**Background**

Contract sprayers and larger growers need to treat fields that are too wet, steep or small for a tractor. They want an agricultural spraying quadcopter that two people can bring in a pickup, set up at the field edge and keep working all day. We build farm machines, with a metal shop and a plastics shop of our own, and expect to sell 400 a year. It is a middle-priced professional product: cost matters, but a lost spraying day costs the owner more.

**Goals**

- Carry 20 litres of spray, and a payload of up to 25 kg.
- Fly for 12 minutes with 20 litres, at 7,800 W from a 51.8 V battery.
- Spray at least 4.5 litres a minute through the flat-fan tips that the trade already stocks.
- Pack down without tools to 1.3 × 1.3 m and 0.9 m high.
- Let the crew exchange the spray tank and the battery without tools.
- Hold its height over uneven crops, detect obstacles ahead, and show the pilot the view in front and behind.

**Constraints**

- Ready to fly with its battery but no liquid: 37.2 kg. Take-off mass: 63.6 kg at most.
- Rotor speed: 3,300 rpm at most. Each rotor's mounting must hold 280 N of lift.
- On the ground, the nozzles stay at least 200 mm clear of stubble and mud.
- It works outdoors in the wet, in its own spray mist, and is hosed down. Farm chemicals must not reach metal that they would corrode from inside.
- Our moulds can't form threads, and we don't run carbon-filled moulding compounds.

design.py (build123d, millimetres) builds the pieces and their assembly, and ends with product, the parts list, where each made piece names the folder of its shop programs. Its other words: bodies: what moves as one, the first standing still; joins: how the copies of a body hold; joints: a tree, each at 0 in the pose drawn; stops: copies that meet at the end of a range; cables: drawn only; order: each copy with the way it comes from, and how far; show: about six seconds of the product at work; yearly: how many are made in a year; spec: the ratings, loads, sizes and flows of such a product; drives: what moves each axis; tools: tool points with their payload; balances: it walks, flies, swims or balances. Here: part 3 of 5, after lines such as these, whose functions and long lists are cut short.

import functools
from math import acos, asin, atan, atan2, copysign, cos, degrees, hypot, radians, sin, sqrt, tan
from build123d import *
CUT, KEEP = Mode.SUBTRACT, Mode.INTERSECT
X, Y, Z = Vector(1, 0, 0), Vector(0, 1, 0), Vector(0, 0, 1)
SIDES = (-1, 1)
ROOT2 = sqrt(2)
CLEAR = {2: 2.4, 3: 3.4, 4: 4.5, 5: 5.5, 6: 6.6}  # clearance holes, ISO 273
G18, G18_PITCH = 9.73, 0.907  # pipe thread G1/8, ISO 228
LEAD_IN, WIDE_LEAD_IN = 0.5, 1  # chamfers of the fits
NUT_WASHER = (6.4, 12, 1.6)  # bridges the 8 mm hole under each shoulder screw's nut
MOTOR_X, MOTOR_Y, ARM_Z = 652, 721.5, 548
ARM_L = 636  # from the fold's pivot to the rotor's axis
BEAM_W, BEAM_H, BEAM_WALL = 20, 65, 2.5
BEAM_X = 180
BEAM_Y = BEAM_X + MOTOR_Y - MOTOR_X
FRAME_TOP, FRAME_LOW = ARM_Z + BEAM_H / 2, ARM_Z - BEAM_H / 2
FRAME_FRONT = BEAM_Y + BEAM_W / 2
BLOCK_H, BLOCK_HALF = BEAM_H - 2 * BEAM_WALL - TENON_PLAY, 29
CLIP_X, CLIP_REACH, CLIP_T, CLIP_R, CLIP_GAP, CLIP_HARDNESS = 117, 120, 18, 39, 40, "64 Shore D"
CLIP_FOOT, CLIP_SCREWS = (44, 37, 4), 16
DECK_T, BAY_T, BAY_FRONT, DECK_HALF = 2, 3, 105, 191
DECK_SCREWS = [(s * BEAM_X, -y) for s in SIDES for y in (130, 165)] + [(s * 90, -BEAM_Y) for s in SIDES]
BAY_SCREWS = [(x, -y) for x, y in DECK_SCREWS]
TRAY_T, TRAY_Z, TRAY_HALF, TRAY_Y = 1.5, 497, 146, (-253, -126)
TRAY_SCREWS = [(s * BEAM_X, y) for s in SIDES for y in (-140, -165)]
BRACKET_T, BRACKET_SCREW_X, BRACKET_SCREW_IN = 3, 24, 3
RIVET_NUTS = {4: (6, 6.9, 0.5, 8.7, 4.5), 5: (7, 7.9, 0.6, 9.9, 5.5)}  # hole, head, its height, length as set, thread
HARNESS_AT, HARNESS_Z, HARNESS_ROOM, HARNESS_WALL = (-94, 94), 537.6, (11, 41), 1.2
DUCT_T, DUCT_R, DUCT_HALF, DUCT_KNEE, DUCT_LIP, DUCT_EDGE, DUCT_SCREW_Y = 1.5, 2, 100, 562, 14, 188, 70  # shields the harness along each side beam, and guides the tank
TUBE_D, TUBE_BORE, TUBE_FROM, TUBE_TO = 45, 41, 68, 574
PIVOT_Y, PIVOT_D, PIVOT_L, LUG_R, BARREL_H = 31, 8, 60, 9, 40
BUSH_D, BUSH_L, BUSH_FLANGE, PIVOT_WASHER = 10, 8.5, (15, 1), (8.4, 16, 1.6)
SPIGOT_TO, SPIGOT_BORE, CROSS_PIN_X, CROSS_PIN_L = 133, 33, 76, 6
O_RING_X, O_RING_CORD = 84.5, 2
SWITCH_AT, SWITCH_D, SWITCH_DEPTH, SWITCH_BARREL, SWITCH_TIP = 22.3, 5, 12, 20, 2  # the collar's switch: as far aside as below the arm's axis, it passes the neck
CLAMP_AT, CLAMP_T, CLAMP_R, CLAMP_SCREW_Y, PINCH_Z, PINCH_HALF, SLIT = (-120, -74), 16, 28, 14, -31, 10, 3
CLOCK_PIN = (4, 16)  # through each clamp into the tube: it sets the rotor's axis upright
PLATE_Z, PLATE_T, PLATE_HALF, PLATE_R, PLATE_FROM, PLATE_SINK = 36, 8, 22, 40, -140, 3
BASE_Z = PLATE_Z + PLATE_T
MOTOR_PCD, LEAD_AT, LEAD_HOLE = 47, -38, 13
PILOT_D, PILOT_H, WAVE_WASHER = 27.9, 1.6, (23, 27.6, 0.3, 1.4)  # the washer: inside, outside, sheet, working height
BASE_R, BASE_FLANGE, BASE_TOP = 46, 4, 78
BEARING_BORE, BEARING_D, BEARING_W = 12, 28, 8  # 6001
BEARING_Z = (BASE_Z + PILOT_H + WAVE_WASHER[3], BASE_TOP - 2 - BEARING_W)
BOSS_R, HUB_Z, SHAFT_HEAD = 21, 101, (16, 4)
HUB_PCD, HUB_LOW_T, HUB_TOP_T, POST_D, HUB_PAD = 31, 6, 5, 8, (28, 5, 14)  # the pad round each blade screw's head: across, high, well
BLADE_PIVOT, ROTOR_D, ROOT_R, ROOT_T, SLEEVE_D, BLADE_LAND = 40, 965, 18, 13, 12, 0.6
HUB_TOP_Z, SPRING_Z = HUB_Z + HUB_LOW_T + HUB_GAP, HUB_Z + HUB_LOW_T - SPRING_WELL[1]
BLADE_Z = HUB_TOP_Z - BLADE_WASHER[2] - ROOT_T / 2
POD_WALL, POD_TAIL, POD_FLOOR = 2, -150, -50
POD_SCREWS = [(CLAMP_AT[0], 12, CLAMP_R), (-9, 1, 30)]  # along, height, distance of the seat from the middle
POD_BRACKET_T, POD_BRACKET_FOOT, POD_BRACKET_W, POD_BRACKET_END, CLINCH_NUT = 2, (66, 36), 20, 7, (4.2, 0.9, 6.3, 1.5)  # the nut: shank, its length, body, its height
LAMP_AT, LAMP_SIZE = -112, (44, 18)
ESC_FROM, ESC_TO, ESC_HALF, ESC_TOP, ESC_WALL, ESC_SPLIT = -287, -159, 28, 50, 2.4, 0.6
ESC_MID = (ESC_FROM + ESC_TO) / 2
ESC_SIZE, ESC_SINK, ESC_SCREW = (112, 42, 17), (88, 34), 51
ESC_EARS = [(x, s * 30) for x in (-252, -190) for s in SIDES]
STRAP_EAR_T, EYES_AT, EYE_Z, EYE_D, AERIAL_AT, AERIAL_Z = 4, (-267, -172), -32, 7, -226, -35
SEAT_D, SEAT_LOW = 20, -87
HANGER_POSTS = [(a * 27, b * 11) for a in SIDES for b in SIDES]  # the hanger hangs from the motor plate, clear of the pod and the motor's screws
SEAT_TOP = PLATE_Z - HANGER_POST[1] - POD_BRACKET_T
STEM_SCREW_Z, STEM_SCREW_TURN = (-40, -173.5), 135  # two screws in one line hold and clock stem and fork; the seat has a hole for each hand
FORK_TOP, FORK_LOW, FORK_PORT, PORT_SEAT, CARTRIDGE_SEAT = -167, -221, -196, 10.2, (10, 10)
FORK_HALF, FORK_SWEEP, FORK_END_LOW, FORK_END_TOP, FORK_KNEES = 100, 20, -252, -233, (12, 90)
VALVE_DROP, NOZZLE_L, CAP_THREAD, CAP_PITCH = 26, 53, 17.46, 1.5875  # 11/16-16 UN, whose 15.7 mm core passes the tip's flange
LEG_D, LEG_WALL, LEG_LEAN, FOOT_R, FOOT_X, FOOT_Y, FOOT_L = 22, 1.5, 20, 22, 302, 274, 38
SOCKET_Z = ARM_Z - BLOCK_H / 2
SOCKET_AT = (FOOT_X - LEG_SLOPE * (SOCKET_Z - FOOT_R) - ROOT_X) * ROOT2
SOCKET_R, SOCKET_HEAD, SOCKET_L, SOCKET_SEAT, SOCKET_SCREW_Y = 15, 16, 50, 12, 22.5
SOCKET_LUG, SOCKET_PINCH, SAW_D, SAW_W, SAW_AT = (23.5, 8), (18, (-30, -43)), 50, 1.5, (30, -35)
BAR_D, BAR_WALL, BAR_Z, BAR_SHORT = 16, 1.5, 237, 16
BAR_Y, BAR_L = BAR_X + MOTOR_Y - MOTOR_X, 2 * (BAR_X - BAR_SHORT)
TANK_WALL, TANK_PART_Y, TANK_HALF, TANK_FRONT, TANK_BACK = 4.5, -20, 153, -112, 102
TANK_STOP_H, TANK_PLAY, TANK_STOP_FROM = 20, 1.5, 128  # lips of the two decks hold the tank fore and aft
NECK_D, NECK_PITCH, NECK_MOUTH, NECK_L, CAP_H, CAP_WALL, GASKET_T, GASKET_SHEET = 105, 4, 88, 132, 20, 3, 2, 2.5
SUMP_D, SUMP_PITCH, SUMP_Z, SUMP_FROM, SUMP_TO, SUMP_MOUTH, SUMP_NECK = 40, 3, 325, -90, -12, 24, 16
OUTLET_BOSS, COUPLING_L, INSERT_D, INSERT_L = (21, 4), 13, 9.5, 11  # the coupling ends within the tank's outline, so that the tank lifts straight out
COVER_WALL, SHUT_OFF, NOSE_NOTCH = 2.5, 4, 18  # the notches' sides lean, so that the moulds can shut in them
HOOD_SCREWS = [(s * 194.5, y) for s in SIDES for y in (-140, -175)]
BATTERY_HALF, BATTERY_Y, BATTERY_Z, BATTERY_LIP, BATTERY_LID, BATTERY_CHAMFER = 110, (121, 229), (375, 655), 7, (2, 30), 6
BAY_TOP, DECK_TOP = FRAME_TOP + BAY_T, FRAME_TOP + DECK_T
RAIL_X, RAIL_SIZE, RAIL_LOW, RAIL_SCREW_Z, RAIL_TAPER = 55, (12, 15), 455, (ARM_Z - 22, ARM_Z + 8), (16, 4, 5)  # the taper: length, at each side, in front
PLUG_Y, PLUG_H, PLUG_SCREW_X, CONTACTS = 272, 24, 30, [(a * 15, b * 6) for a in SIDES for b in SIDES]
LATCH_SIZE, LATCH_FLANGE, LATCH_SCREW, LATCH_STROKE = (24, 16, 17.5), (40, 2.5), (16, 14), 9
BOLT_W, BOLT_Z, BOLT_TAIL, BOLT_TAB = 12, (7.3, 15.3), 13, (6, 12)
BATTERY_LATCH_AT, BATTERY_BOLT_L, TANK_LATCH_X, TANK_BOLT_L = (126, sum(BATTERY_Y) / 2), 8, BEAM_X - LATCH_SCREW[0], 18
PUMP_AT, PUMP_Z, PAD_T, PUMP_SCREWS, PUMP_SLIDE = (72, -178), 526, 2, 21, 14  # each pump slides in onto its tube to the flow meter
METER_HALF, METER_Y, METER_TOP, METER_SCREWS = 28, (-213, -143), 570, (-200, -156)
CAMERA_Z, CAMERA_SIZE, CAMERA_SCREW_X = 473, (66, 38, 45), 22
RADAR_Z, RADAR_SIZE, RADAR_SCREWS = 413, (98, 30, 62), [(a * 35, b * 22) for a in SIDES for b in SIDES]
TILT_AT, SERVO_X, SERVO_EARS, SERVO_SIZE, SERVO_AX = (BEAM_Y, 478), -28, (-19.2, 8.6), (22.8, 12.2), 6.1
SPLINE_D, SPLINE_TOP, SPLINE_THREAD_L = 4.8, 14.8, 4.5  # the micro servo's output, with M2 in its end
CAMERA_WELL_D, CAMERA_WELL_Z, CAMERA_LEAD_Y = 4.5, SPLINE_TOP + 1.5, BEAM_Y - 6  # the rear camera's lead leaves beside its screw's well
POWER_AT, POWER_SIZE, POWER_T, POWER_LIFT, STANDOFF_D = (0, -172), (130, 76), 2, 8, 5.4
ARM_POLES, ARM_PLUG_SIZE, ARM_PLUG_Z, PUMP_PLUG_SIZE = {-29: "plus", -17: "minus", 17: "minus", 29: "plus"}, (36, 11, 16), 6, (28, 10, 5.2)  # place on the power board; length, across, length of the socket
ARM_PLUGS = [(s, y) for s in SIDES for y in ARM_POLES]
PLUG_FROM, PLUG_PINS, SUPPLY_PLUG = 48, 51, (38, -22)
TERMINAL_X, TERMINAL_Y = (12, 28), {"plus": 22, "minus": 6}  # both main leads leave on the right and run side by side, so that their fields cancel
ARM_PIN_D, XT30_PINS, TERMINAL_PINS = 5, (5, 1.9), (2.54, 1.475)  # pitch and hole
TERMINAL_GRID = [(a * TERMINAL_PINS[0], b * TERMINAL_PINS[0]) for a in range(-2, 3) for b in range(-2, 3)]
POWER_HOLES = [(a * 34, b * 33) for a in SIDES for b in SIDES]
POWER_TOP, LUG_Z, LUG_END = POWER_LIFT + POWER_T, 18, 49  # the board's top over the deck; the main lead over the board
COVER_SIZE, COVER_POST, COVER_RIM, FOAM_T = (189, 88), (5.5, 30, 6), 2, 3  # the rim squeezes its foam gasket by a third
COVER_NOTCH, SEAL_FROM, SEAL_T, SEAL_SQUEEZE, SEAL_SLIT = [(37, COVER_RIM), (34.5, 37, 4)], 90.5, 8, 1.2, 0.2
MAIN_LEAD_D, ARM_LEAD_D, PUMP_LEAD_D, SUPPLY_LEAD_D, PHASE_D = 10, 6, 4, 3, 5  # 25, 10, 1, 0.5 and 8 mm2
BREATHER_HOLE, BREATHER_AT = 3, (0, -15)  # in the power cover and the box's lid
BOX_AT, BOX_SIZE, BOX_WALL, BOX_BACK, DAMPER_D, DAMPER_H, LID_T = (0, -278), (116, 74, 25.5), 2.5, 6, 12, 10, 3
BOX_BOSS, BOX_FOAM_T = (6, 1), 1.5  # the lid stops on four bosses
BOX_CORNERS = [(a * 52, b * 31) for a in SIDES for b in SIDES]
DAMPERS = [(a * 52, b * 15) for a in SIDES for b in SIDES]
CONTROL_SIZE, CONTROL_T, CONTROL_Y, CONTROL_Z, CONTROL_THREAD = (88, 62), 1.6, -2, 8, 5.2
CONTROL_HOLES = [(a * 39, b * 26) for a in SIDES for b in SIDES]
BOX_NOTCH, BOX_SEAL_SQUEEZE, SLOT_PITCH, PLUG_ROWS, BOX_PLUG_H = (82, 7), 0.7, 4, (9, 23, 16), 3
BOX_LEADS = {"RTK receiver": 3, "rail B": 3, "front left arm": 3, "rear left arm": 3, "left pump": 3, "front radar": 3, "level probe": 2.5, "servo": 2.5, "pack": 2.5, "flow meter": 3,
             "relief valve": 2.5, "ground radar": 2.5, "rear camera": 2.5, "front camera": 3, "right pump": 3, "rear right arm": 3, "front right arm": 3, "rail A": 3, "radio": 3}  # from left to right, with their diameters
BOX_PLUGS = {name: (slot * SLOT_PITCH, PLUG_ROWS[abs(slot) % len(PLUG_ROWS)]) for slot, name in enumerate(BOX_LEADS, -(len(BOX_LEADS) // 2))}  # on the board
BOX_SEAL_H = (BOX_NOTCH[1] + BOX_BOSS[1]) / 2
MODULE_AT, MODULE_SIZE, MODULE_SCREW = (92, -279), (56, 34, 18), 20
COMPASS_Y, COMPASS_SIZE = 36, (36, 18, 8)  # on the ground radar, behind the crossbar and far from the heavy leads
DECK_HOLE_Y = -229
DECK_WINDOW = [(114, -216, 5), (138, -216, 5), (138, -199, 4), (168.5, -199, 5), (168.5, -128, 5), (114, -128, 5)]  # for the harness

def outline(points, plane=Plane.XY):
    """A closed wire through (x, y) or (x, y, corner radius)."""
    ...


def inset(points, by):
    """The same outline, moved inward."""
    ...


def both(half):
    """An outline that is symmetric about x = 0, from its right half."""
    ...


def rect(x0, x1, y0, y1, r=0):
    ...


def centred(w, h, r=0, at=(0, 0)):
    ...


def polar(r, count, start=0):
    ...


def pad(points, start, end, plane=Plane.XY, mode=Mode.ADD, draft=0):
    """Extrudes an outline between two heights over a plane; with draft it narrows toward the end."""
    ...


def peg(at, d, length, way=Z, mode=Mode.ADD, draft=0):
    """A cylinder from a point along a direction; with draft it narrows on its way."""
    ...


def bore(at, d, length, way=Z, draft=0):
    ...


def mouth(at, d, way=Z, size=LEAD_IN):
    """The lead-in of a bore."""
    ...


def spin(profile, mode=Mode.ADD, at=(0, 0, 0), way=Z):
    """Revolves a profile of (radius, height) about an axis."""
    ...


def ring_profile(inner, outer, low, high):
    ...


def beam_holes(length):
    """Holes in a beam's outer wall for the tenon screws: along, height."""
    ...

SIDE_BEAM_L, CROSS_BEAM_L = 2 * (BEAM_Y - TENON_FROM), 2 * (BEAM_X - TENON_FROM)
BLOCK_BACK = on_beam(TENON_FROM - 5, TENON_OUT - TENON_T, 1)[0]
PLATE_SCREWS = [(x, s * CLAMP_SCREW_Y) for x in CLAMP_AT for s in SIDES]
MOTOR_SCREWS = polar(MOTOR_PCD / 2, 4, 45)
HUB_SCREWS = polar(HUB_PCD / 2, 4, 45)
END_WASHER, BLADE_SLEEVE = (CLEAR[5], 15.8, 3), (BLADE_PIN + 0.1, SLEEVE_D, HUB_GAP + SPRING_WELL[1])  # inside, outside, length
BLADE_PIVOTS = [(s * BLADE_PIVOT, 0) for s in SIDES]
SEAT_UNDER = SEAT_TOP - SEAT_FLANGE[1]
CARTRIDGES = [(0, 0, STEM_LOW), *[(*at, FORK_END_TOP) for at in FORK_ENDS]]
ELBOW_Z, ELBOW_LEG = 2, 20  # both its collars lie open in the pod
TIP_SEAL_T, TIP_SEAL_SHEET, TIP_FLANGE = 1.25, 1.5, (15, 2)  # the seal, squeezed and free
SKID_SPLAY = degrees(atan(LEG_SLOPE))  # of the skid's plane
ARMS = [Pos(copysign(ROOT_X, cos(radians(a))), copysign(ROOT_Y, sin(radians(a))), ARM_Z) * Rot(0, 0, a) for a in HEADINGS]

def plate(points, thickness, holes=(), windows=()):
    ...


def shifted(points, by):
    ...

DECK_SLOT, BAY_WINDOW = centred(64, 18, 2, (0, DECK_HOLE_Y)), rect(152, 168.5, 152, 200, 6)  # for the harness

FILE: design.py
MODULE_SCREWS = [(s * MODULE_AT[0] + t * MODULE_SCREW, MODULE_AT[1]) for s in SIDES for t in SIDES]


DECK_FLAT, BAY_FLAT = TANK_FRONT - TANK_PLAY - 2 * DECK_T, TANK_BACK + TANK_PLAY + 2 * BAY_T  # where the lips' bends begin


def tank_stop(start, toward, t, x0, x1):
    """A lip that is bent up from a deck's edge, toward +y or -y."""
    section = [(0, 0), (2 * t, 0, 2 * t), (2 * t, TANK_STOP_H), (t, TANK_STOP_H), (t, t, t), (0, t)]
    pad([(start + toward * y, *rest) for y, *rest in section], x0, x1, Plane.YZ)


def nose_deck_flat():
    plan = both([(58, -308.5, 8), (126, -296, 6), (126, -FRAME_FRONT + 1, 4), (142, -FRAME_FRONT + 1, 4), (142, -207, 4), (202.5, -207, 4), (202.5, -134, 4), (DECK_HALF, -134, 2), (DECK_HALF, DECK_FLAT)])
    holes = [(p, CLEAR[4]) for p in DECK_SCREWS + shifted(DAMPERS, BOX_AT)] + [(p, CLEAR[5]) for p in HOOD_SCREWS]
    holes += [(p, CLEAR[3]) for p in MODULE_SCREWS] + [(p, STANDOFF_D) for p in shifted(POWER_HOLES, POWER_AT)]
    return plate(plan, DECK_T, holes, [[(s * x, y, r) for x, y, r in DECK_WINDOW] for s in SIDES] + [DECK_SLOT])


def make_nose_deck():
    with BuildPart() as part:
        add(nose_deck_flat())
        tank_stop(DECK_FLAT, 1, DECK_T, -DECK_HALF, DECK_HALF)
    return part.part


def bay_plate_flat():
    relief = [(TANK_STOP_FROM - 4, BAY_FRONT, 1), (TANK_STOP_FROM - 4, BAY_FLAT + 4, 1.5), (TANK_STOP_FROM, BAY_FLAT + 4, 1.5), (TANK_STOP_FROM, BAY_FLAT)]
    plan = both([*relief, (DECK_HALF, BAY_FLAT), (DECK_HALF, 207, 4), (142, 207, 4), (142, FRAME_FRONT, 4), (48, FRAME_FRONT, 4), (48, PLUG_Y + 12, 6)])
    latches = [(a * (BATTERY_LATCH_AT[0] + LATCH_SCREW[0]), BATTERY_LATCH_AT[1] + b * LATCH_SCREW[1]) for a in SIDES for b in SIDES]
    holes = [(p, CLEAR[4]) for p in BAY_SCREWS + latches + [(s * PLUG_SCREW_X, PLUG_Y) for s in SIDES]]
    (front, back), half = BATTERY_Y, BATTERY_HALF
    bay = both([(half - 30, front - 0.8, 2), (half - 26, front - 4, 2), (half + 4, front - 4, 3), (half + 4, back + 4, 3)])  # the front edge guides the pack between its bumpers
    return plate(plan, BAY_T, holes, [bay] + [[(s * x, y, r) for x, y, r in BAY_WINDOW] for s in SIDES])


def make_bay_plate():
    with BuildPart() as part:
        add(bay_plate_flat())
        for s in SIDES:
            tank_stop(BAY_FLAT, -1, BAY_T, s * TANK_STOP_FROM, s * DECK_HALF)
    return part.part


PUMP_HOLES = [(s * PUMP_AT[0], PUMP_AT[1] + t * PUMP_SCREWS) for s in SIDES for t in SIDES]
GROMMETS = [(x, DECK_HOLE_Y) for x in (-20, 0, 20)]
TRAY_HOLES = [(p, CLEAR[4]) for p in PUMP_HOLES + [(0, y) for y in METER_SCREWS]] + [(p, 14) for p in GROMMETS]
TRAY_SLOTS = [centred(18 + PUMP_SLIDE, 18, 9, (s * (PUMP_AT[0] + PUMP_SLIDE / 2), PUMP_AT[1])) for s in SIDES]
TRAY_FLANGE_Y, TRAY_LIP, TRAY_EDGE, TRAY_R = -214, TRAY_HALF - 8, BEAM_X + BEAM_W / 2, 2


def make_belly_tray():
    r, t = TRAY_R, TRAY_T
    under = [(TRAY_HALF, TRAY_Z, r + t), (TRAY_HALF, FRAME_LOW - t, r), (TRAY_EDGE, FRAME_LOW - t), (TRAY_EDGE, FRAME_LOW), (TRAY_HALF - t, FRAME_LOW, r + t), (TRAY_HALF - t, TRAY_Z + t, r)]
    with BuildPart() as part:
        pad(both(under), -TRAY_Y[1], -TRAY_Y[0], Plane.XZ)
        for s in SIDES:
            pad(rect(*sorted((s * TRAY_LIP, s * 200)), -300, TRAY_FLANGE_Y), TRAY_Z, FRAME_LOW, mode=CUT)
        for at, d in TRAY_HOLES + [(p, CLEAR[4]) for p in TRAY_SCREWS]:
            bore((*at, TRAY_Z), d, FRAME_LOW - TRAY_Z)
        for slot in TRAY_SLOTS:
            pad(slot, TRAY_Z, TRAY_Z + t, mode=CUT)
    return part.part


DUCT_X, DUCT_LOW = TANK_HALF + TANK_PLAY, FRAME_LOW - DUCT_T
DUCT_NOTCH = rect(TANK_LATCH_X - 1, DUCT_EDGE + 5, -LATCH_FLANGE[0] / 2 - 1, LATCH_FLANGE[0] / 2 + 1, 2)  # round the tank's latch
DUCT_SCREWS = [(BEAM_X, s * DUCT_SCREW_Y) for s in SIDES]


def make_harness_duct():
    """Its foot lies under the beam, its wall stands beside the tank, and its 45 degree lip leads the tank in."""
    r, t, lip = DUCT_R, DUCT_T, DUCT_LIP / ROOT2
    section = [(DUCT_EDGE, FRAME_LOW), (DUCT_EDGE, DUCT_LOW), (DUCT_X, DUCT_LOW, r + t), (DUCT_X, DUCT_KNEE, r + t), (DUCT_X + lip, DUCT_KNEE + lip),
               (DUCT_X + lip + t / ROOT2, DUCT_KNEE + lip - t / ROOT2), (DUCT_X + t, DUCT_KNEE - t * tan(radians(22.5)), r), (DUCT_X + t, FRAME_LOW, r)]
    with BuildPart() as part:
        pad(section, -DUCT_HALF, DUCT_HALF, Plane.XZ)
        pad(DUCT_NOTCH, DUCT_LOW, FRAME_LOW, mode=CUT)
        for at in DUCT_SCREWS:
            bore((*at, DUCT_LOW), CLEAR[4], t)
    return part.part


def angle_section(foot, drop):
    """A bent bracket: its foot lies under z = 0 toward +x, its leg hangs at x = 0."""
    t = BRACKET_T
    return [(0, 0, 2 * t), (foot, 0), (foot, -t), (t, -t, t), (t, -drop), (0, -drop)]


BRACKET_Y, BRACKET_FOOT, BRACKET_HALF = 0.5 - FRAME_FRONT, 20, 42
BRACKET_SCREW_Y = BEAM_Y - BRACKET_SCREW_IN
BRACKET_DROP = FRAME_LOW - RADAR_Z + 29
BRACKET_HOLES = [((x, RADAR_Z + z), CLEAR[3]) for x, z in RADAR_SCREWS] + [((s * CAMERA_SCREW_X, CAMERA_Z), CLEAR[3]) for s in SIDES] + [((0, z), 14) for z in (RADAR_Z, CAMERA_Z)]


def make_radar_bracket():
    with BuildPart() as part:
        pad(angle_section(BRACKET_FOOT, BRACKET_DROP), -BRACKET_HALF, BRACKET_HALF, Plane((0, BRACKET_Y, FRAME_LOW), Y, X))
        for (x, z), d in BRACKET_HOLES:
            bore((x, BRACKET_Y, z), d, BRACKET_T, Y)
        for s in SIDES:
            bore((s * BRACKET_SCREW_X, -BRACKET_SCREW_Y, FRAME_LOW), CLEAR[4], BRACKET_T, -Z)
    return part.part


SERVO_FOOT, SERVO_DROP = 64, 52
SERVO_WINDOW = centred(SERVO_SIZE[1] + 0.5, SERVO_SIZE[0] + 0.5, 0, (TILT_AT[0], TILT_AT[1] + SERVO_SIZE[0] / 2 - SERVO_AX))


def make_servo_bracket():
    with BuildPart() as part:
        pad(angle_section(SERVO_FOOT, SERVO_DROP), -BEAM_W / 2 + 0.5, BEAM_W / 2 - 0.5, Plane((SERVO_X - BRACKET_T, BEAM_Y, FRAME_LOW), X, -Y))
        pad(SERVO_WINDOW, SERVO_X - BRACKET_T, SERVO_X, Plane.YZ, CUT)
        for z in SERVO_EARS:
            bore((SERVO_X, TILT_AT[0], TILT_AT[1] - z), 2, BRACKET_T, -X)
        for x in (0, BRACKET_SCREW_X):
            bore((x, BRACKET_SCREW_Y, FRAME_LOW), CLEAR[4], BRACKET_T, -Z)
    return part.part


def make_pump_pad():
    return plate(centred(44, 56, 6), PAD_T, [((0, 0), 18)] + [((0, s * PUMP_SCREWS), CLEAR[4]) for s in SIDES])


def make_box_lid():
    return plate(centred(*BOX_SIZE[:2], 6), LID_T, [(p, CLEAR[3]) for p in BOX_CORNERS] + [(BREATHER_AT, BREATHER_HOLE)])


BOX_FLOOR, BOX_ROOM_HALF, BOX_LEDGE = 2, CONTROL_SIZE[0] / 2 + 2, 6
BOX_ROOM_Y, BOX_SCREWS = (BOX_WALL - BOX_SIZE[1] / 2, BOX_SIZE[1] / 2 - BOX_BACK), shifted(CONTROL_HOLES, (0, CONTROL_Y))
BOX_ROOM = rect(-BOX_ROOM_HALF, BOX_ROOM_HALF, *BOX_ROOM_Y, 4)

def make_electronics_box():
    (w, d, h), (front, back), (boss, boss_h) = BOX_SIZE, BOX_ROOM_Y, BOX_BOSS
    x, y = (size - BOX_LEDGE for size in CONTROL_HOLES[-1])
    under = both([(x, front), (x, CONTROL_Y - y), (BOX_ROOM_HALF, CONTROL_Y - y), (BOX_ROOM_HALF, CONTROL_Y + y), (x, CONTROL_Y + y), (x, back)])
    with BuildPart() as part:
        pad(centred(w, d, 6), 0, h)
        pad(BOX_ROOM, CONTROL_Z, h, mode=CUT)
        pad([(x, y, 4) for x, y in under], BOX_FLOOR, CONTROL_Z, mode=CUT)
        pad(centred(BOX_NOTCH[0], 3 * BOX_BACK, 0, (0, d / 2)), h - BOX_NOTCH[1], h, mode=CUT)
        for at in BOX_SCREWS:
            bore((*at, CONTROL_Z), 3, CONTROL_THREAD, -Z)
        for at in BOX_CORNERS:
            peg((*at, h), boss, boss_h)
            bore((*at, h + boss_h), 3, 9, -Z)
        for at in DAMPERS:
            bore((*at, 0), 4, 11)
    return part.part


def make_box_seal():
    """Half of the split gland: one is glued in the box's notch, the other under the lid, whose screws squeeze both. Its back lies on y = 0."""
    free = BOX_SEAL_H + BOX_SEAL_SQUEEZE
    with BuildPart() as part:
        pad(rect(-BOX_NOTCH[0] / 2, BOX_NOTCH[0] / 2, 0, free), -BOX_BACK / 2, BOX_BACK / 2)
        for name, d in BOX_LEADS.items():
            bore((BOX_PLUGS[name][0], free, -BOX_BACK / 2), d - 0.1, BOX_BACK)
    return part.part


def make_box_gasket():
    """Its two ends butt on the gland."""
    gap = centred(BOX_NOTCH[0], 3 * BOX_BACK, 0, (0, BOX_SIZE[1] / 2))
    return plate(centred(*BOX_SIZE[:2], 6), BOX_FOAM_T, [(p, BOX_BOSS[0] + 0.5) for p in BOX_CORNERS], [BOX_ROOM, gap])


def make_control_board():
    return plate(centred(*CONTROL_SIZE, 3), CONTROL_T, [(p, 3.2) for p in CONTROL_HOLES])


def make_power_board():
    holes = [(p, 3.2) for p in POWER_HOLES] + [((s * PLUG_PINS, y), ARM_PIN_D) for s, y in ARM_PLUGS]
    holes += [((s * PLUG_PINS, t * XT30_PINS[0] / 2), XT30_PINS[1]) for s in SIDES for t in SIDES]
    holes += [(p, TERMINAL_PINS[1]) for y in TERMINAL_Y.values() for x in TERMINAL_X for p in shifted(TERMINAL_GRID, (x, y))]
    return plate(centred(*POWER_SIZE, 3), POWER_T, holes)


COVER_PLAN, COVER_TOP = centred(*COVER_SIZE, 6), POWER_TOP + COVER_POST[1] + COVER_WALL
# across, up from the deck, diameter
SEAL_HOLES = [*[((y, POWER_TOP + ARM_PLUG_Z), ARM_LEAD_D) for y in ARM_POLES], ((0, POWER_TOP + PUMP_PLUG_SIZE[2] / 2), PUMP_LEAD_D), ((SUPPLY_PLUG[1], POWER_TOP + LUG_Z), SUPPLY_LEAD_D)]
MAIN_HOLES = [((y, POWER_TOP + LUG_Z), MAIN_LEAD_D) for y in TERMINAL_Y.values()]


def power_cover_body(wall):
    """z = 0 is the deck."""
    with BuildPart() as part:
        pad(inset(COVER_PLAN, wall), COVER_RIM, COVER_TOP - wall, draft=1)
        fillet(part.faces().sort_by(Axis.Z)[-1].edges(), 4 - wall)
    return part.part


def power_cover_notches():
    return Solid.extrude(Face(outline(both(COVER_NOTCH), Plane.YZ.offset(-COVER_SIZE[0]))), X * 2 * COVER_SIZE[0])


def make_power_cover():
    with BuildPart() as part:
        add(power_cover_body(0))
        add([power_cover_body(COVER_WALL), power_cover_notches()], mode=CUT)
        for at, d in [(p, CLEAR[3]) for p in POWER_HOLES] + [(BREATHER_AT, BREATHER_HOLE)]:
            bore((*at, COVER_TOP), d, COVER_WALL, -Z)
    return part.part


def make_cover_gasket():
    w, d = COVER_SIZE
    return plate(centred(w + 12, d + 3, 6), FOAM_T, windows=[centred(w - 12, d - 9, 3)])


def lead_seal(holes):
    """Slit from each hole to its nearer edge, it is pushed over the plugged leads; the cover's notch squeezes it shut. With the cover off it lifts out, and the plugs can be drawn."""
    (foot, low), (shoulder, high, r) = COVER_NOTCH
    slits = [rect(y - SEAL_SLIT / 2, y + SEAL_SLIT / 2, z, 0 if z < (low + high) / 2 else 2 * high) for (y, z), _ in holes]
    return plate(both([(foot + SEAL_SQUEEZE, low), (shoulder + SEAL_SQUEEZE, high + SEAL_SQUEEZE, r + SEAL_SQUEEZE)]), SEAL_T, [(p, d - 0.2) for p, d in holes], slits)


def make_lead_seal():
    return lead_seal(SEAL_HOLES)


def make_main_lead_seal():
    return lead_seal(SEAL_HOLES + MAIN_HOLES)


def make_breather():
    return dowel(10, 0.3)


# Battery bay
RAIL_TOP, RAIL_SINK = FRAME_TOP - 0.5, 9


def make_battery_rail():
    """Its tapered top finds the pack's groove."""
    (w, d), (length, side, front) = RAIL_SIZE, RAIL_TAPER
    with BuildPart() as part:
        pad(both([(w / 2, RAIL_LOW), (w / 2, RAIL_TOP - length), (w / 2 - side, RAIL_TOP)]), 0, d, Plane.XZ)
        pad([(-d, RAIL_TOP - length), (front - d, RAIL_TOP), (-d, RAIL_TOP)], -w, w, Plane.YZ, CUT)
        for z in RAIL_SCREW_Z:
            bore((0, 0, z), CLEAR[4], d, -Y)
            bore((0, -d, z), 8.5, RAIL_SINK, Y)
    return part.part


def make_latch_case():
    """It stands on z = 0, and its spring shoots the bolt toward -x."""
    (length, width, height), (flange, thick) = LATCH_SIZE, LATCH_FLANGE
    with BuildPart() as part:
        pad(rect(0, length, -flange / 2, flange / 2, 3), 0, thick)
        pad(both([(width / 2, 0), (width / 2, height, 1.5)]), 0, length, Plane.YZ)
        pad(rect(0, length - 1.5, -BOLT_W / 2 - 0.1, BOLT_W / 2 + 0.1), BOLT_Z[0] - 0.1, BOLT_Z[1] + 0.1, mode=CUT)
        pad(rect(BOLT_TAB[0], BOLT_TAB[1] + LATCH_STROKE, -3.2, 3.2), BOLT_Z[1], height, mode=CUT)
        for s in SIDES:
            bore((LATCH_SCREW[0], s * LATCH_SCREW[1], 0), CLEAR[4], thick)
    return part.part


def latch_bolt(reach, catch, back):
    """Its flat face holds; what is lowered onto its 45 degree bevel pushes it back."""
    land = copysign(1, back - catch)
    with BuildPart() as part:
        pad([(-reach, catch), (BOLT_TAIL, catch), (BOLT_TAIL, back), (abs(back - catch) - 1 - reach, back), (-reach, catch + land)], -BOLT_W / 2, BOLT_W / 2, Plane.XZ)
        pad(rect(*BOLT_TAB, -3, 3), BOLT_Z[1], LATCH_SIZE[2] + 0.5)
        pad(rect(*BOLT_TAB, -8, 8, 2), LATCH_SIZE[2] + 0.5, LATCH_SIZE[2] + 8)  # finger tab
    return part.part


def make_battery_bolt():
    return latch_bolt(BATTERY_BOLT_L, *BOLT_Z)


def make_tank_bolt():
    return latch_bolt(TANK_BOLT_L, *BOLT_Z[::-1])


def make_battery():
    (y0, y1), (z0, z1), half, (proud, lid), bevel = BATTERY_Y, BATTERY_Z, BATTERY_HALF, BATTERY_LID, BATTERY_CHAMFER
    plan, middle, groove = rect(-half, half, y0, y1, 8), (y0 + y1) / 2, RAIL_SIZE[0] / 2 + 0.3
    with BuildPart() as part:
        pad(plan, z0 + bevel, z1 - lid)
        pad(plan, z0 + bevel, z0, draft=45)
        for s in SIDES:
            pad(centred(8, 44, 2, (s * half, middle)), z0, z1 - lid, mode=CUT)  # channel in each side
            pad([(s * RAIL_X + x, z) for x, z in both([(groove + 5, z0), (groove, z0 + 20), (groove, BAY_TOP)])], 5 - y1, -y1, Plane.XZ, CUT)  # flared groove for a rail
            for z in range(z0 + 50, z1 - lid, 60):  # screws of the two face plates
                for y, way in ((y0, Y), (y1, -Y)):
                    bore((s * (half - 14), y, z), 5, 0.8, way)
        for z, rise in ((z0 + 70, 14), (z0 + 160, -14)):  # pressed ribs
            rib = [(-42, z), (-10, z), (4, z + rise), (42, z + rise)]
            pad(rib + [(x, z + 2) for x, z in rib[::-1]], 0.6 - y1, -y1, Plane.XZ, CUT)
        pad(rect(-half - proud, half + proud, y0 - proud, y1 + proud, 8), z1 - lid, z1 - bevel)
        pad(rect(-half - proud, half + proud, y0 - proud, y1 + proud, 8), z1 - bevel, z1, draft=45)
        pad(rect(-half - 14, half + 14, y0 + 4, y1 - 4, 5), BAY_TOP, BAY_TOP + BATTERY_LIP)
        pad(rect(-42, 42, y1 - 10, PLUG_Y + 16, 8), BAY_TOP + PLUG_H + 1, z1 - 10)
        pad(both([(70, z1), (62, z1 + 28, 10)]), -middle - 11, -middle + 11, Plane.XZ)  # handle
        pad(both([(56, z1), (51, z1 + 19, 5)]), -y1, -y0, Plane.XZ, CUT)
        pad(centred(64, 22, 2, (0, middle + 30)), z1 - 1, z1, mode=CUT)  # panel with the switch and four charge lamps
        peg((20, middle + 30, z1 - 1), 13, 1.5)
        for k in range(4):
            pad(centred(6, 3, 1, (4 - 9 * k, middle + 30)), z1 - 1, z1 - 0.4)
        for x, y in CONTACTS:
            pad(centred(21, 4, 0, (x, PLUG_Y + y)), BAY_TOP + PLUG_H, BAY_TOP + PLUG_H + 15, mode=CUT)
    return part.part


def make_battery_bumper():
    """Its bevel leads the pack into the bay."""
    outside, corner = rect(-22, 3, -22, 3, 8), rect(-40, 0, -40, 0, 8)
    with BuildPart() as part:
        pad(outside, BATTERY_CHAMFER - 2, 20)
        pad(outside, BATTERY_CHAMFER - 2, -3, draft=45)
        pad(corner, BATTERY_CHAMFER, 30, mode=CUT)
        pad(corner, BATTERY_CHAMFER, 0, mode=CUT, draft=45)
    return part.part


def make_battery_socket():
    with BuildPart() as part:
        pad(centred(80, 24, 4), 0, PLUG_H)
        for s in SIDES:
            bore((s * PLUG_SCREW_X, 0, 0), 4, 9)
    return part.part


def make_battery_contact():
    with BuildPart() as part:
        pad([(-2, 0), (2, 0), (2, 12), (1, 14), (-1, 14), (-2, 12)], -10, 10, Plane.YZ)
    return part.part


# Bought units
PUMP_LOW = TRAY_Z + TRAY_T + PAD_T - PUMP_Z


def make_pump_head():
    """Diaphragm head, stator and the closed can round the rotor; the inlet looks down, the outlet toward -x."""
    with BuildPart() as part:
        pad(centred(44, 56, 6), PUMP_LOW, 22)
        spin([(0, 22), (24, 22), (24, 57, 3), (0, 57), (0, 55.5), (22.5, 55.5, 1.5), (22.5, 30), (18, 30), (18, 51), (0, 51)], way=X)
        peg((0, 0, PUMP_LOW), 14, 9, -Z)
        peg((-22, 0, 0), 14, 8, -X)
        bore((0, 0, PUMP_LOW - 9), 8.2, 9 - PUMP_LOW)
        bore((-30, 0, 0), 8.2, 34, X)
        bore((25, 0, 0), 6, 28, X)
        for s in SIDES:
            bore((0, s * PUMP_SCREWS, PUMP_LOW), 4, 9)
    return part.part


def make_pump_rotor():
    with BuildPart() as part:
        spin([(0, 26), (2.98, 26), (2.98, 51.5), (18.5, 51.5), (18.5, 31), (22, 31), (22, 55, 2), (0, 55)], way=X)
    return part.part


METER_PORTS, METER_PORT_Z = (-200, -156), 560


def make_flow_meter():
    """Two channels, each with an inlet from its pump and outlets to two arms."""
    with BuildPart() as part:
        pad(rect(-METER_HALF, METER_HALF, *METER_Y, 6), TRAY_Z + TRAY_T, METER_TOP)
        for s in SIDES:
            for y, z in [(PUMP_AT[1], PUMP_Z)] + [(y, METER_PORT_Z) for y in METER_PORTS]:
                peg((s * METER_HALF, y, z), 14, 6, s * X)
                bore((s * 10, y, z), 8.2, METER_HALF - 4, s * X)
            bore((s * 14, PUMP_AT[1], PUMP_Z - 4), 8, METER_PORT_Z - PUMP_Z + 4)
            bore((s * 14, METER_PORTS[0], METER_PORT_Z), 8, METER_PORTS[1] - METER_PORTS[0], Y)
        for y in METER_SCREWS:
            bore((0, y, TRAY_Z + TRAY_T), 4, 9)
        bore((0, METER_Y[0], PUMP_Z), G18, 8, Y)
    return part.part


def make_relief_valve():
    with BuildPart() as part:
        spin([(0, -6), (G18 / 2, -6), (G18 / 2, 0), (8, 0), (8, 4), (11, 4), (11, 22, 1.5), (0, 22)])
        peg((0, 0, METER_Y[0] - DECK_HOLE_Y), 3, 18, X)  # spigot of the bleed hose
    return part.part


def make_front_camera():
    """With two lamps on each side; y = 0 is its back."""
    w, d, h = CAMERA_SIZE
    with BuildPart() as part:
        pad(centred(w, h, 4), 0, d - 4, Plane.XZ)
        peg((0, 4 - d, 2), 20, 4, -Y)
        bore((0, -d, 2), 13, 2, Y, draft=30)
        for s in SIDES:
            for z in (-9, 11):
                peg((s * 21, 4 - d, z), 15, 2, -Y)
                bore((s * 21, 2 - d, z), 11, 1.5, Y, draft=40)
            bore((s * CAMERA_SCREW_X, 0, 0), 3, 8, -Y)
    return part.part


def make_front_radar():
    w, d, h = RADAR_SIZE
    with BuildPart() as part:
        pad(centred(w - 3, h, 5), 0, d, Plane.XZ)
        fillet(part.faces().sort_by(Axis.Y)[0].edges(), 2.5)
        for a in SIDES:
            for b in SIDES:
                peg((a * (w / 2 - 4), 0, b * (h / 2 - 8)), 9, d - 5, -Y)
                peg((a * 34, 0, b * (h / 2 + 1)), 10, 14, -Y)
                bore((a * 34, 0, b * (h / 2 + 2)), 4, 14, -Y)
        for x, z in RADAR_SCREWS:
            bore((x, 0, z), 3, 8, -Y)
    return part.part


def make_servo_case():
    length, width = SERVO_SIZE
    with BuildPart() as part:
        pad(rect(SERVO_AX - length, SERVO_AX, -width / 2, width / 2, 0.6), -15.9, 6.8)
        pad(centred(32.3, width, 1, (SERVO_AX - length / 2, 0)), 0, 2.5)
        peg((0, 0, 6.8), 11.6, 4)
        bore((0, 0, 8.8), 4.9, 2)
        for x in SERVO_EARS:
            bore((x, 0, 0), 2.2, 2.5)
    return part.part


def make_servo_output():
    with BuildPart() as part:
        peg((0, 0, SPLINE_TOP), SPLINE_D, 6, -Z)
        bore((0, 0, SPLINE_TOP), 2, SPLINE_THREAD_L, -Z)
    return part.part


def make_rear_camera():
    """Its hub sits on the servo's spline, and the spline's centre screw holds it there; it looks along +y."""
    with BuildPart() as part:
        pad(centred(20, 20, 5), 14, 42)
        peg((0, 0, 11.3), 9, 3)
        bore((0, 0, SPLINE_TOP), SPLINE_D, 3.5, -Z)
        bore((0, 0, SPLINE_TOP), CLEAR[2], CAMERA_WELL_Z - SPLINE_TOP)
        bore((0, 0, CAMERA_WELL_Z), CAMERA_WELL_D, 30)
        peg((0, 10, 28), 14, 6, Y)
        bore((0, 16, 28), 10, 1.5, -Y, draft=30)
    return part.part


def make_module():
    """A receiver or radio in a finned case."""
    w, d, h = MODULE_SIZE
    with BuildPart() as part:
        pad(centred(w, d, 3), 0, h)
        for k in range(-2, 3):
            pad(centred(w + 2, 2.5, 0, (0, k * 5.5)), h - 2, h, mode=CUT)
        for s in SIDES:
            bore((s * MODULE_SCREW, 0, 0), 3, 8)
    return part.part


def make_compass():
    with BuildPart() as part:
        pad(centred(*COMPASS_SIZE[:2], 3), 0, COMPASS_SIZE[2])
        fillet(part.faces().sort_by(Axis.Z)[-1].edges(), 1.5)
    return part.part


def make_arm_plug():
    """A square socket with its round plug, which stands out over the board's edge."""
    length, across, socket = ARM_PLUG_SIZE
    with BuildPart() as part:
        pad(rect(-across / 2, across / 2, 0, 2 * ARM_PLUG_Z), 0, socket, Plane.YZ)
        peg((socket, 0, ARM_PLUG_Z), across - 0.5, length - socket, X)
    return part.part


def make_pump_plug():
    """A socket with its plug, keyed by a bevel."""
    length, width, height = PUMP_PLUG_SIZE
    with BuildPart() as part:
        pad([(-width / 2, 0), (width / 2, 0), (width / 2, 0.7 * height), (width / 2 - 0.3 * height, height), (-width / 2, height)], 0, length, Plane.YZ)
    return part.part


def make_main_terminal():
    """Two blocks of 25 pins, with their bolts and the lead's two-hole lug, which points toward +x."""
    with BuildPart() as part:
        pad(rect(TERMINAL_X[0] - 7, TERMINAL_X[1] + 9, -6, 6, 4), 13, 16)
        peg((TERMINAL_X[1] + 7, 0, LUG_Z), 11, LUG_END - TERMINAL_X[1] - 7, X)
        for x in TERMINAL_X:
            pad(centred(13, 13, 0, (x, 0)), 0, 13)
            pad(shifted(polar(10 / sqrt(3), 6), (x, 0)), 16, 20)
            with Locations(*shifted(TERMINAL_GRID, (x, 0))):
                Cylinder(TERMINAL_PINS[1] / 2 + 0.01, POWER_T + 1.5, align=(Align.CENTER, Align.CENTER, Align.MAX))
    return part.part


def make_insert():
    with BuildPart() as part:
        spin(ring_profile(4, 5, -8, 0))
    return part.part


def make_damper():
    """Four carry the flight controller's 0.34 kg at 15 Hz, well under the rotors' 33 to 55 turns a second."""
    with BuildPart() as part:
        spin([(0, 5), (2, 5), (2, 0), (DAMPER_D / 2, 0), (DAMPER_D / 2, DAMPER_H), (2, DAMPER_H), (2, DAMPER_H + 8), (0, DAMPER_H + 8)])
    return part.part


def make_pivot_bush():
    with BuildPart() as part:
        spin([(PIVOT_D / 2 + 0.005, -BUSH_L), (BUSH_D / 2, -BUSH_L), (BUSH_D / 2, 0), (BUSH_FLANGE[0] / 2, 0), (BUSH_FLANGE[0] / 2, BUSH_FLANGE[1]), (PIVOT_D / 2 + 0.005, BUSH_FLANGE[1])])
        mouth((0, 0, BUSH_FLANGE[1]), PIVOT_D, -Z)
    return part.part


def make_lead_bush():
    """Its barbs catch on the motor's foot."""
    r, grip = LEAD_HOLE / 2, PLATE_T + BASE_FLANGE + 0.2
    with BuildPart() as part:
        spin([(r - 0.8, -1), (r + 1.5, -1), (r + 1.5, 0), (r - 0.05, 0), (r - 0.05, grip), (r + 0.4, grip), (r - 0.3, grip + 2), (r - 0.8, grip + 2)])
        for size in ((20, 1.5), (1.5, 20)):
            pad(centred(*size), 4, grip + 2, mode=CUT)
    return part.part


def edging(window, thickness):
    """A strip of U section, laid round the edge of a window."""
    with BuildPart() as part:
        pad(inset(window, -1.4), -0.8, 0)
        pad(window, 0, thickness)
        pad(inset(window, -1.4), thickness, thickness + 0.8)
        pad(inset(window, 0.5), -0.8, thickness + 0.8, mode=CUT)
    return part.part


def make_harness_clamp():
    """Lies against a beam with its face x = 0."""
    across, high = HARNESS_ROOM
    room = rect(-HARNESS_WALL - across, -HARNESS_WALL, -high / 2, high / 2, 1)
    with BuildPart() as part:
        pad(inset(room, -HARNESS_WALL), -4, 4, Plane.XZ)
        pad(room, -4, 4, Plane.XZ, CUT)
    return part.part


def make_grommet():
    with BuildPart() as part:
        spin([(5, 2), (9, 2), (9, 0), (7, 0), (7, -TRAY_T), (8, -TRAY_T), (6.5, -TRAY_T - 3), (5, -TRAY_T - 3)])
    return part.part


def make_o_ring():
    with BuildPart() as part:
        Torus(TUBE_D / 2 + O_RING_CORD / 2 - 0.15, O_RING_CORD / 2)
    return part.part


# Standard parts
def key_socket(top, flats, depth):
    pad(polar(flats / sqrt(3), 6), top, top - depth, mode=CUT)


@functools.cache
def button_screw(d, length):
    """ISO 7380."""
    head, h, key = {3: (5.7, 1.65, 2), 4: (7.6, 2.2, 2.5), 5: (9.5, 2.75, 3), 6: (10.5, 3.3, 4)}[d]
    with BuildPart() as part:
        spin([(0, -length), (0.38 * d, -length), (d / 2, 0.12 * d - length), (d / 2, 0), (head / 2, 0), (head / 2, 0.15 * h), (0.45 * head, 0.4 * h), (0.2 * head + 0.15, h), (0, h)])
        key_socket(h, key, 0.6 * h)
    return part.part


@functools.cache
def cap_screw(d, length):
    """ISO 4762."""
    head, key = {2: (3.8, 1.5), 4: (7, 3), 5: (8.5, 4)}[d]
    with BuildPart() as part:
        spin([(0, -length), (0.38 * d, -length), (d / 2, 0.12 * d - length), (d / 2, 0), (head / 2, 0), (head / 2, 0.9 * d), (0.45 * head, d), (0, d)])
        key_socket(d, key, 0.55 * d)
    return part.part


@functools.cache
def tapping_screw(d, length):
    with BuildPart() as part:
        spin([(0, -length), (0.1 * d, -length), (d / 2, 0.8 * d - length), (d / 2, 0), (0.95 * d, 0), (0.95 * d, 0.48 * d), (0.63 * d, 0.83 * d), (0, 0.83 * d)])
        for size in ((d, 0.2 * d), (0.2 * d, d)):
            pad(centred(*size), 0.4 * d, d, mode=CUT)
    return part.part


@functools.cache
def shoulder_screw(d, length, thread, thread_l, head, h):
    """ISO 7379."""
    with BuildPart() as part:
        spin([(0, -length - thread_l), (0.4 * thread, -length - thread_l), (thread / 2, 0.6 - length - thread_l), (thread / 2, -length), (d / 2 - 0.02 - LEAD_IN, -length), (d / 2 - 0.02, LEAD_IN - length), (d / 2 - 0.02, 0),
              (head / 2, 0), (head / 2, h - 0.5), (head / 2 - 0.5, h), (0, h)])
        key_socket(h, d / 2, 0.6 * h)
    return part.part


def hexagon(flats, height, hole, collar=0):
    """A nut, with or without a nylon collar, or a standoff."""
    with BuildPart() as part:
        pad(polar(flats / sqrt(3), 6), 0, height)
        if collar:
            peg((0, 0, height), 0.94 * flats, collar, draft=20)
        bore((0, 0, 0), hole, height + collar)
    return part.part


def standoff(flats, length, stud, d):
    """Male and female; the stud points up from z = 0."""
    with BuildPart() as part:
        pad(polar(flats / sqrt(3), 6), -length, 0)
        peg((0, 0, 0), d, stud)
        bore((0, 0, -length), d, 2.5 * d)
    return part.part


def rivet_nut(d):
    """With a reduced head, as set in a beam's wall; z = 0 is flush with the wall."""
    hole, head, sink, length, thread = RIVET_NUTS[d]
    r, collar, neck = hole / 2, 0.675 * hole, d / 2 + 0.35
    with BuildPart() as part:
        spin([(neck, 0), (head / 2, 0), (head / 2, -sink), (r, -sink), (r, -BEAM_WALL), (collar, -BEAM_WALL), (collar, -BEAM_WALL - 1.2), (r - 0.05, -BEAM_WALL - 1.2), (r - 0.05, -length),
              (d / 2, -length), (d / 2, thread - length), (neck, thread - length)])
    return part.part


def clinch_nut():
    shank, length, body, height = CLINCH_NUT
    with BuildPart() as part:
        spin([(1.5, -length), (shank / 2, -length), (shank / 2, 0), (body / 2, 0), (body / 2, height), (1.5, height)])
    return part.part


def dowel(d, length):
    with BuildPart() as part:
        peg((0, 0, 0), d, length)
    return part.part


# Where each copy stands
def at(point, way=Z, x=None):
    return Location(Plane(point, x_dir=x, z_dir=way))


def each(frames, *places):
    return [frame * place for frame in frames for place in places]


def level(points, z, way=Z):
    return [at((*p, z), way) for p in points]


HERE, HALF_TURN = Location(), [Location(), Rot(0, 0, 180)]
MOTORS = each(ARMS, Pos(ARM_L, 0, 0))
ROTORS = each(MOTORS, Rot(0, 0, 90))
BLADES = each(ROTORS, *each(HALF_TURN, Pos(BLADE_PIVOT, 0, BLADE_Z)))
HANGERS = [Pos(m.position) * Rot(0, 0, 0 if m.position.Y < 0 else 180) for m in MOTORS]
NOZZLES = each(HANGERS, *[Pos(s * FORK_HALF, FORK_SWEEP, FORK_END_LOW) * Rot(0, 0, degrees(atan2(FORK_SWEEP, s * FORK_HALF))) for s in SIDES])
TIPS = each(NOZZLES, Pos(0, 0, -NOZZLE_L))
SOCKETS = each(ARMS, Pos(SOCKET_AT, 0, -BLOCK_H / 2) * Rot(0, -LEG_LEAN, 0))
BEAMS = [*each(HALF_TURN, Pos(0, -BEAM_Y, ARM_Z)), *each(HALF_TURN, Pos(BEAM_X, 0, ARM_Z) * Rot(0, 0, 90))]  # front, rear, right, left
CLIPS = [b * at((x, -BEAM_W / 2, 0), -X, -Y) for b, x in zip(BEAMS, (CLIP_X, CLIP_X, 0, 0))]
SKIDS = each(HALF_TURN, at((FOOT_X, 0, FOOT_R), (cos(radians(SKID_SPLAY)), 0, sin(radians(SKID_SPLAY))), Y))
PUMPS = each([Pos(0, PUMP_AT[1], PUMP_Z)], *each(HALF_TURN, Pos(PUMP_AT[0], 0, 0)))
SADDLE, BOX, POWER = Pos(0, -BAR_Y, BAR_Z), Pos(*BOX_AT, DECK_TOP + DAMPER_H), Pos(*POWER_AT, DECK_TOP + POWER_LIFT)
SERVO, COVER = at((SERVO_X, *TILT_AT), X, -Z), Pos(*POWER_AT, DECK_TOP)
BATTERY_LATCHES = [at((s * BATTERY_LATCH_AT[0], BATTERY_LATCH_AT[1], BAY_TOP), Z, s * X) for s in (1, -1)]
TANK_LATCHES = [at((s * TANK_LATCH_X, 0, FRAME_LOW), -Z, s * X) for s in (1, -1)]
LATCH_HOLES = [(LATCH_SCREW[0], s * LATCH_SCREW[1]) for s in SIDES]
OUTLET, PLUG = at((0, SUMP_FROM - GASKET_T - CAP_WALL, SUMP_Z), -Y), Pos(0, PLUG_Y, BAY_TOP)
COUPLING, LID = OUTLET * Pos(0, 0, OUTLET_BOSS[1]), BOX * Pos(0, 0, BOX_SIZE[2] + BOX_BOSS[1])


def tee_place(socket):
    up = Plane(socket).z_dir
    node = socket.position - up * ((SOCKET_Z - BAR_Z) / up.Z)
    normal = Vector(-node.X, 0, 0).cross(up).normalized()
    return at(node, normal, up.cross(normal))


TEES = [tee_place(s) for s in SOCKETS]
BRACKET_SCREWS = [(s * BRACKET_SCREW_X, -BRACKET_SCREW_Y) for s in SIDES] + [(x, BRACKET_SCREW_Y) for x in (0, BRACKET_SCREW_X)]
PLACES = {
    "Corner block": ARMS, "Cross beam": BEAMS[:2], "Side beam": BEAMS[2:], "Arm clip": CLIPS,
    "Beam screw": [b * at((x, -BEAM_W / 2, z), -Y) for k, b in enumerate(BEAMS) for x, z in beam_holes(SIDE_BEAM_L if k > 1 else CROSS_BEAM_L)],
    "Clip screw": each(CLIPS, *[at((CLIP_FOOT[2], 0, s * CLIP_SCREWS), X) for s in SIDES]),
    "Harness duct": HALF_TURN, "Duct screw": each(HALF_TURN, *level(DUCT_SCREWS, DUCT_LOW, -Z)), "Harness bush": [arm * at((BLOCK_BACK, 0, 0), X, Y * (-1) ** k) for k, arm in enumerate(ARMS)],
    "Harness clamp": [at((s * (BEAM_X - BEAM_W / 2), y, HARNESS_Z), Z, s * X) for s in (1, -1) for y in HARNESS_AT],
    "Rivet nut M5": each(CLIPS[:2], at((0, 0, CLIP_SCREWS), X)) + each(CLIPS[2:], *[at((0, 0, s * CLIP_SCREWS), X) for s in SIDES]),
    "Rivet nut M4": level(DECK_SCREWS + BAY_SCREWS, FRAME_TOP) + level(TRAY_SCREWS + BRACKET_SCREWS, FRAME_LOW, -Z) + [at((s * RAIL_X, BEAM_Y - BEAM_W / 2, z), -Y) for s in SIDES for z in RAIL_SCREW_Z]
                    + each(TANK_LATCHES, *level(LATCH_HOLES, 0)) + each(HALF_TURN, *level(DUCT_SCREWS, FRAME_LOW, -Z)),
    "Knuckle": ARMS, "Arm tube": ARMS, "Cross pin": each(ARMS, *[at((CROSS_PIN_X, 0, s * (TUBE_D / 2 - 0.1 - CROSS_PIN_L)), s * Z) for s in SIDES]),
    "Pivot bush": each(ARMS, *[at((0, PIVOT_Y, s * BARREL_H / 2), s * Z) for s in SIDES]),
    "Pivot washer": each(ARMS, Pos(0, PIVOT_Y, BLOCK_H / 2)), "Pivot screw": each(ARMS, Pos(0, PIVOT_Y, BLOCK_H / 2 + PIVOT_WASHER[2])),
    "Pivot nut washer": each(ARMS, at((0, PIVOT_Y, -BLOCK_H / 2), -Z)), "Pivot nut": each(ARMS, at((0, PIVOT_Y, -BLOCK_H / 2 - NUT_WASHER[2]), -Z)),
    "Collar switch": each(ARMS, at((0, -SWITCH_AT, -SWITCH_AT), X)),
    "Lock collar": each(ARMS, at((0, 0, 0), X, Y)), "Collar O-ring": each(ARMS, at((O_RING_X, 0, 0), X)),
    "Tube clamp": each(MOTORS, *[at((x, 0, 0), X, Y) for x in CLAMP_AT]), "Clamp screw": each(MOTORS, *[at((x, PINCH_HALF, PINCH_Z), Y) for x in CLAMP_AT]),
    "Clocking pin": each(MOTORS, *[Pos(x, 0, PLATE_Z - CLOCK_PIN[1]) for x in CLAMP_AT]), "Motor plate": MOTORS, "Plate screw": each(MOTORS, *level(PLATE_SCREWS, BASE_Z - PLATE_SINK)),
    "Motor base": MOTORS, "Motor screw": each(MOTORS, *level(MOTOR_SCREWS, PLATE_Z, -Z)), "Motor stator": MOTORS, "Lead bush": each(MOTORS, Pos(LEAD_AT, 0, PLATE_Z)),
    "Bearing outer ring": each(MOTORS, *[Pos(0, 0, z) for z in BEARING_Z]), "Bearing inner ring": each(MOTORS, *[Pos(0, 0, z) for z in BEARING_Z]),

    "Outer spacer": each(MOTORS, Pos(0, 0, BEARING_Z[0] + BEARING_W)), "Inner spacer": each(ROTORS, Pos(0, 0, BEARING_Z[0] + BEARING_W)), "Wave washer": each(MOTORS, Pos(0, 0, BASE_Z + PILOT_H)),
    "Motor bell": ROTORS, "Magnet ring": ROTORS, "Motor shaft": ROTORS,
    "End washer": each(ROTORS, at((0, 0, BEARING_Z[0]), -Z)), "End screw": each(ROTORS, at((0, 0, BEARING_Z[0] - END_WASHER[2]), -Z)),
    "Lower hub": each(ROTORS, Pos(0, 0, HUB_Z)), "Upper hub": each(ROTORS, Pos(0, 0, HUB_TOP_Z)),
    "Hub screw": each(ROTORS, *level(HUB_SCREWS, HUB_TOP_Z + HUB_TOP_T)),
    "Anticlockwise propeller blade": BLADES[0:2] + BLADES[4:6], "Clockwise propeller blade": BLADES[2:4] + BLADES[6:8],
    "Blade sleeve": each(ROTORS, *level(BLADE_PIVOTS, SPRING_Z)), "Blade spring": each(ROTORS, *level(BLADE_PIVOTS, SPRING_Z)),
    "Blade washer": each(BLADES, at((0, 0, -ROOT_T / 2), -Z), Pos(0, 0, ROOT_T / 2)), "Blade screw": each(ROTORS, *level(BLADE_PIVOTS, HUB_TOP_Z + HUB_TOP_T)),
    "Blade nut washer": each(ROTORS, *level(BLADE_PIVOTS, HUB_Z, -Z)), "Blade nut": each(ROTORS, *level(BLADE_PIVOTS, HUB_Z - NUT_WASHER[2], -Z)),
    "Right pod shell": MOTORS, "Left pod shell": MOTORS, "Pod lamp": each(MOTORS, Pos(LAMP_AT, 0, 0)),
    "Pod bracket": MOTORS, "Pod nut": each(MOTORS, *[at((POD_SCREWS[1][0], s * (POD_SCREWS[1][2] - POD_BRACKET_T), POD_SCREWS[1][1]), -s * Y) for s in SIDES]),
    "Pod screw": each(MOTORS, *[at((x, s * (seat + POD_WALL), z), s * Y) for s in SIDES for x, z, seat in POD_SCREWS]),
    "Controller housing": MOTORS, "Controller strap": MOTORS, "Speed controller": each(MOTORS, Pos(ESC_MID, 0, ESC_TOP - ESC_WALL)),
    "Controller screw": each(MOTORS, *[Pos(ESC_MID + s * ESC_SCREW, 0, ESC_TOP) for s in SIDES]),
    "Strap screw": each(MOTORS, *level(ESC_EARS, -ESC_SPLIT - STRAP_EAR_T, -Z)), "Rod antenna": each(MOTORS[:2], Pos(AERIAL_AT, 0, AERIAL_Z)),
    "Hanger post": each(MOTORS, *level(HANGER_POSTS, PLATE_Z)), "Hanger screw": each(MOTORS, *level(HANGER_POSTS, SEAT_UNDER, -Z)),
    "Stem seat": MOTORS, "Hose grommet": each(MOTORS, Pos(0, 0, SEAT_TOP)), "Hose elbow": each(MOTORS, Pos(0, 0, ELBOW_Z)), "Stem": HANGERS, "Nozzle fork": HANGERS,
    "Stem screw": each(HANGERS, *[at((0, SEAT_D / 2, z), Y) for z in STEM_SCREW_Z]),
    "Branch tee": each(HANGERS, Pos(0, PORT_SEAT + 0.04, FORK_PORT)), "Hose cartridge": each(HANGERS, *[Pos(p) for p in CARTRIDGES]),
    "Nozzle body": NOZZLES, "Nozzle cap": TIPS, "Spray tip": TIPS, "Tip seal": each(TIPS, Pos(0, 0, -TIP_SEAL_T)),
    "Leg socket": SOCKETS, "Socket screw": each(ARMS, *[Pos(SOCKET_AT, s * SOCKET_SCREW_Y, BLOCK_H / 2) for s in SIDES]),
    "Pinch screw": each(SOCKETS, *[at((SOCKET_PINCH[0], SOCKET_LUG[1], z), Y) for z in SOCKET_PINCH[1]]),
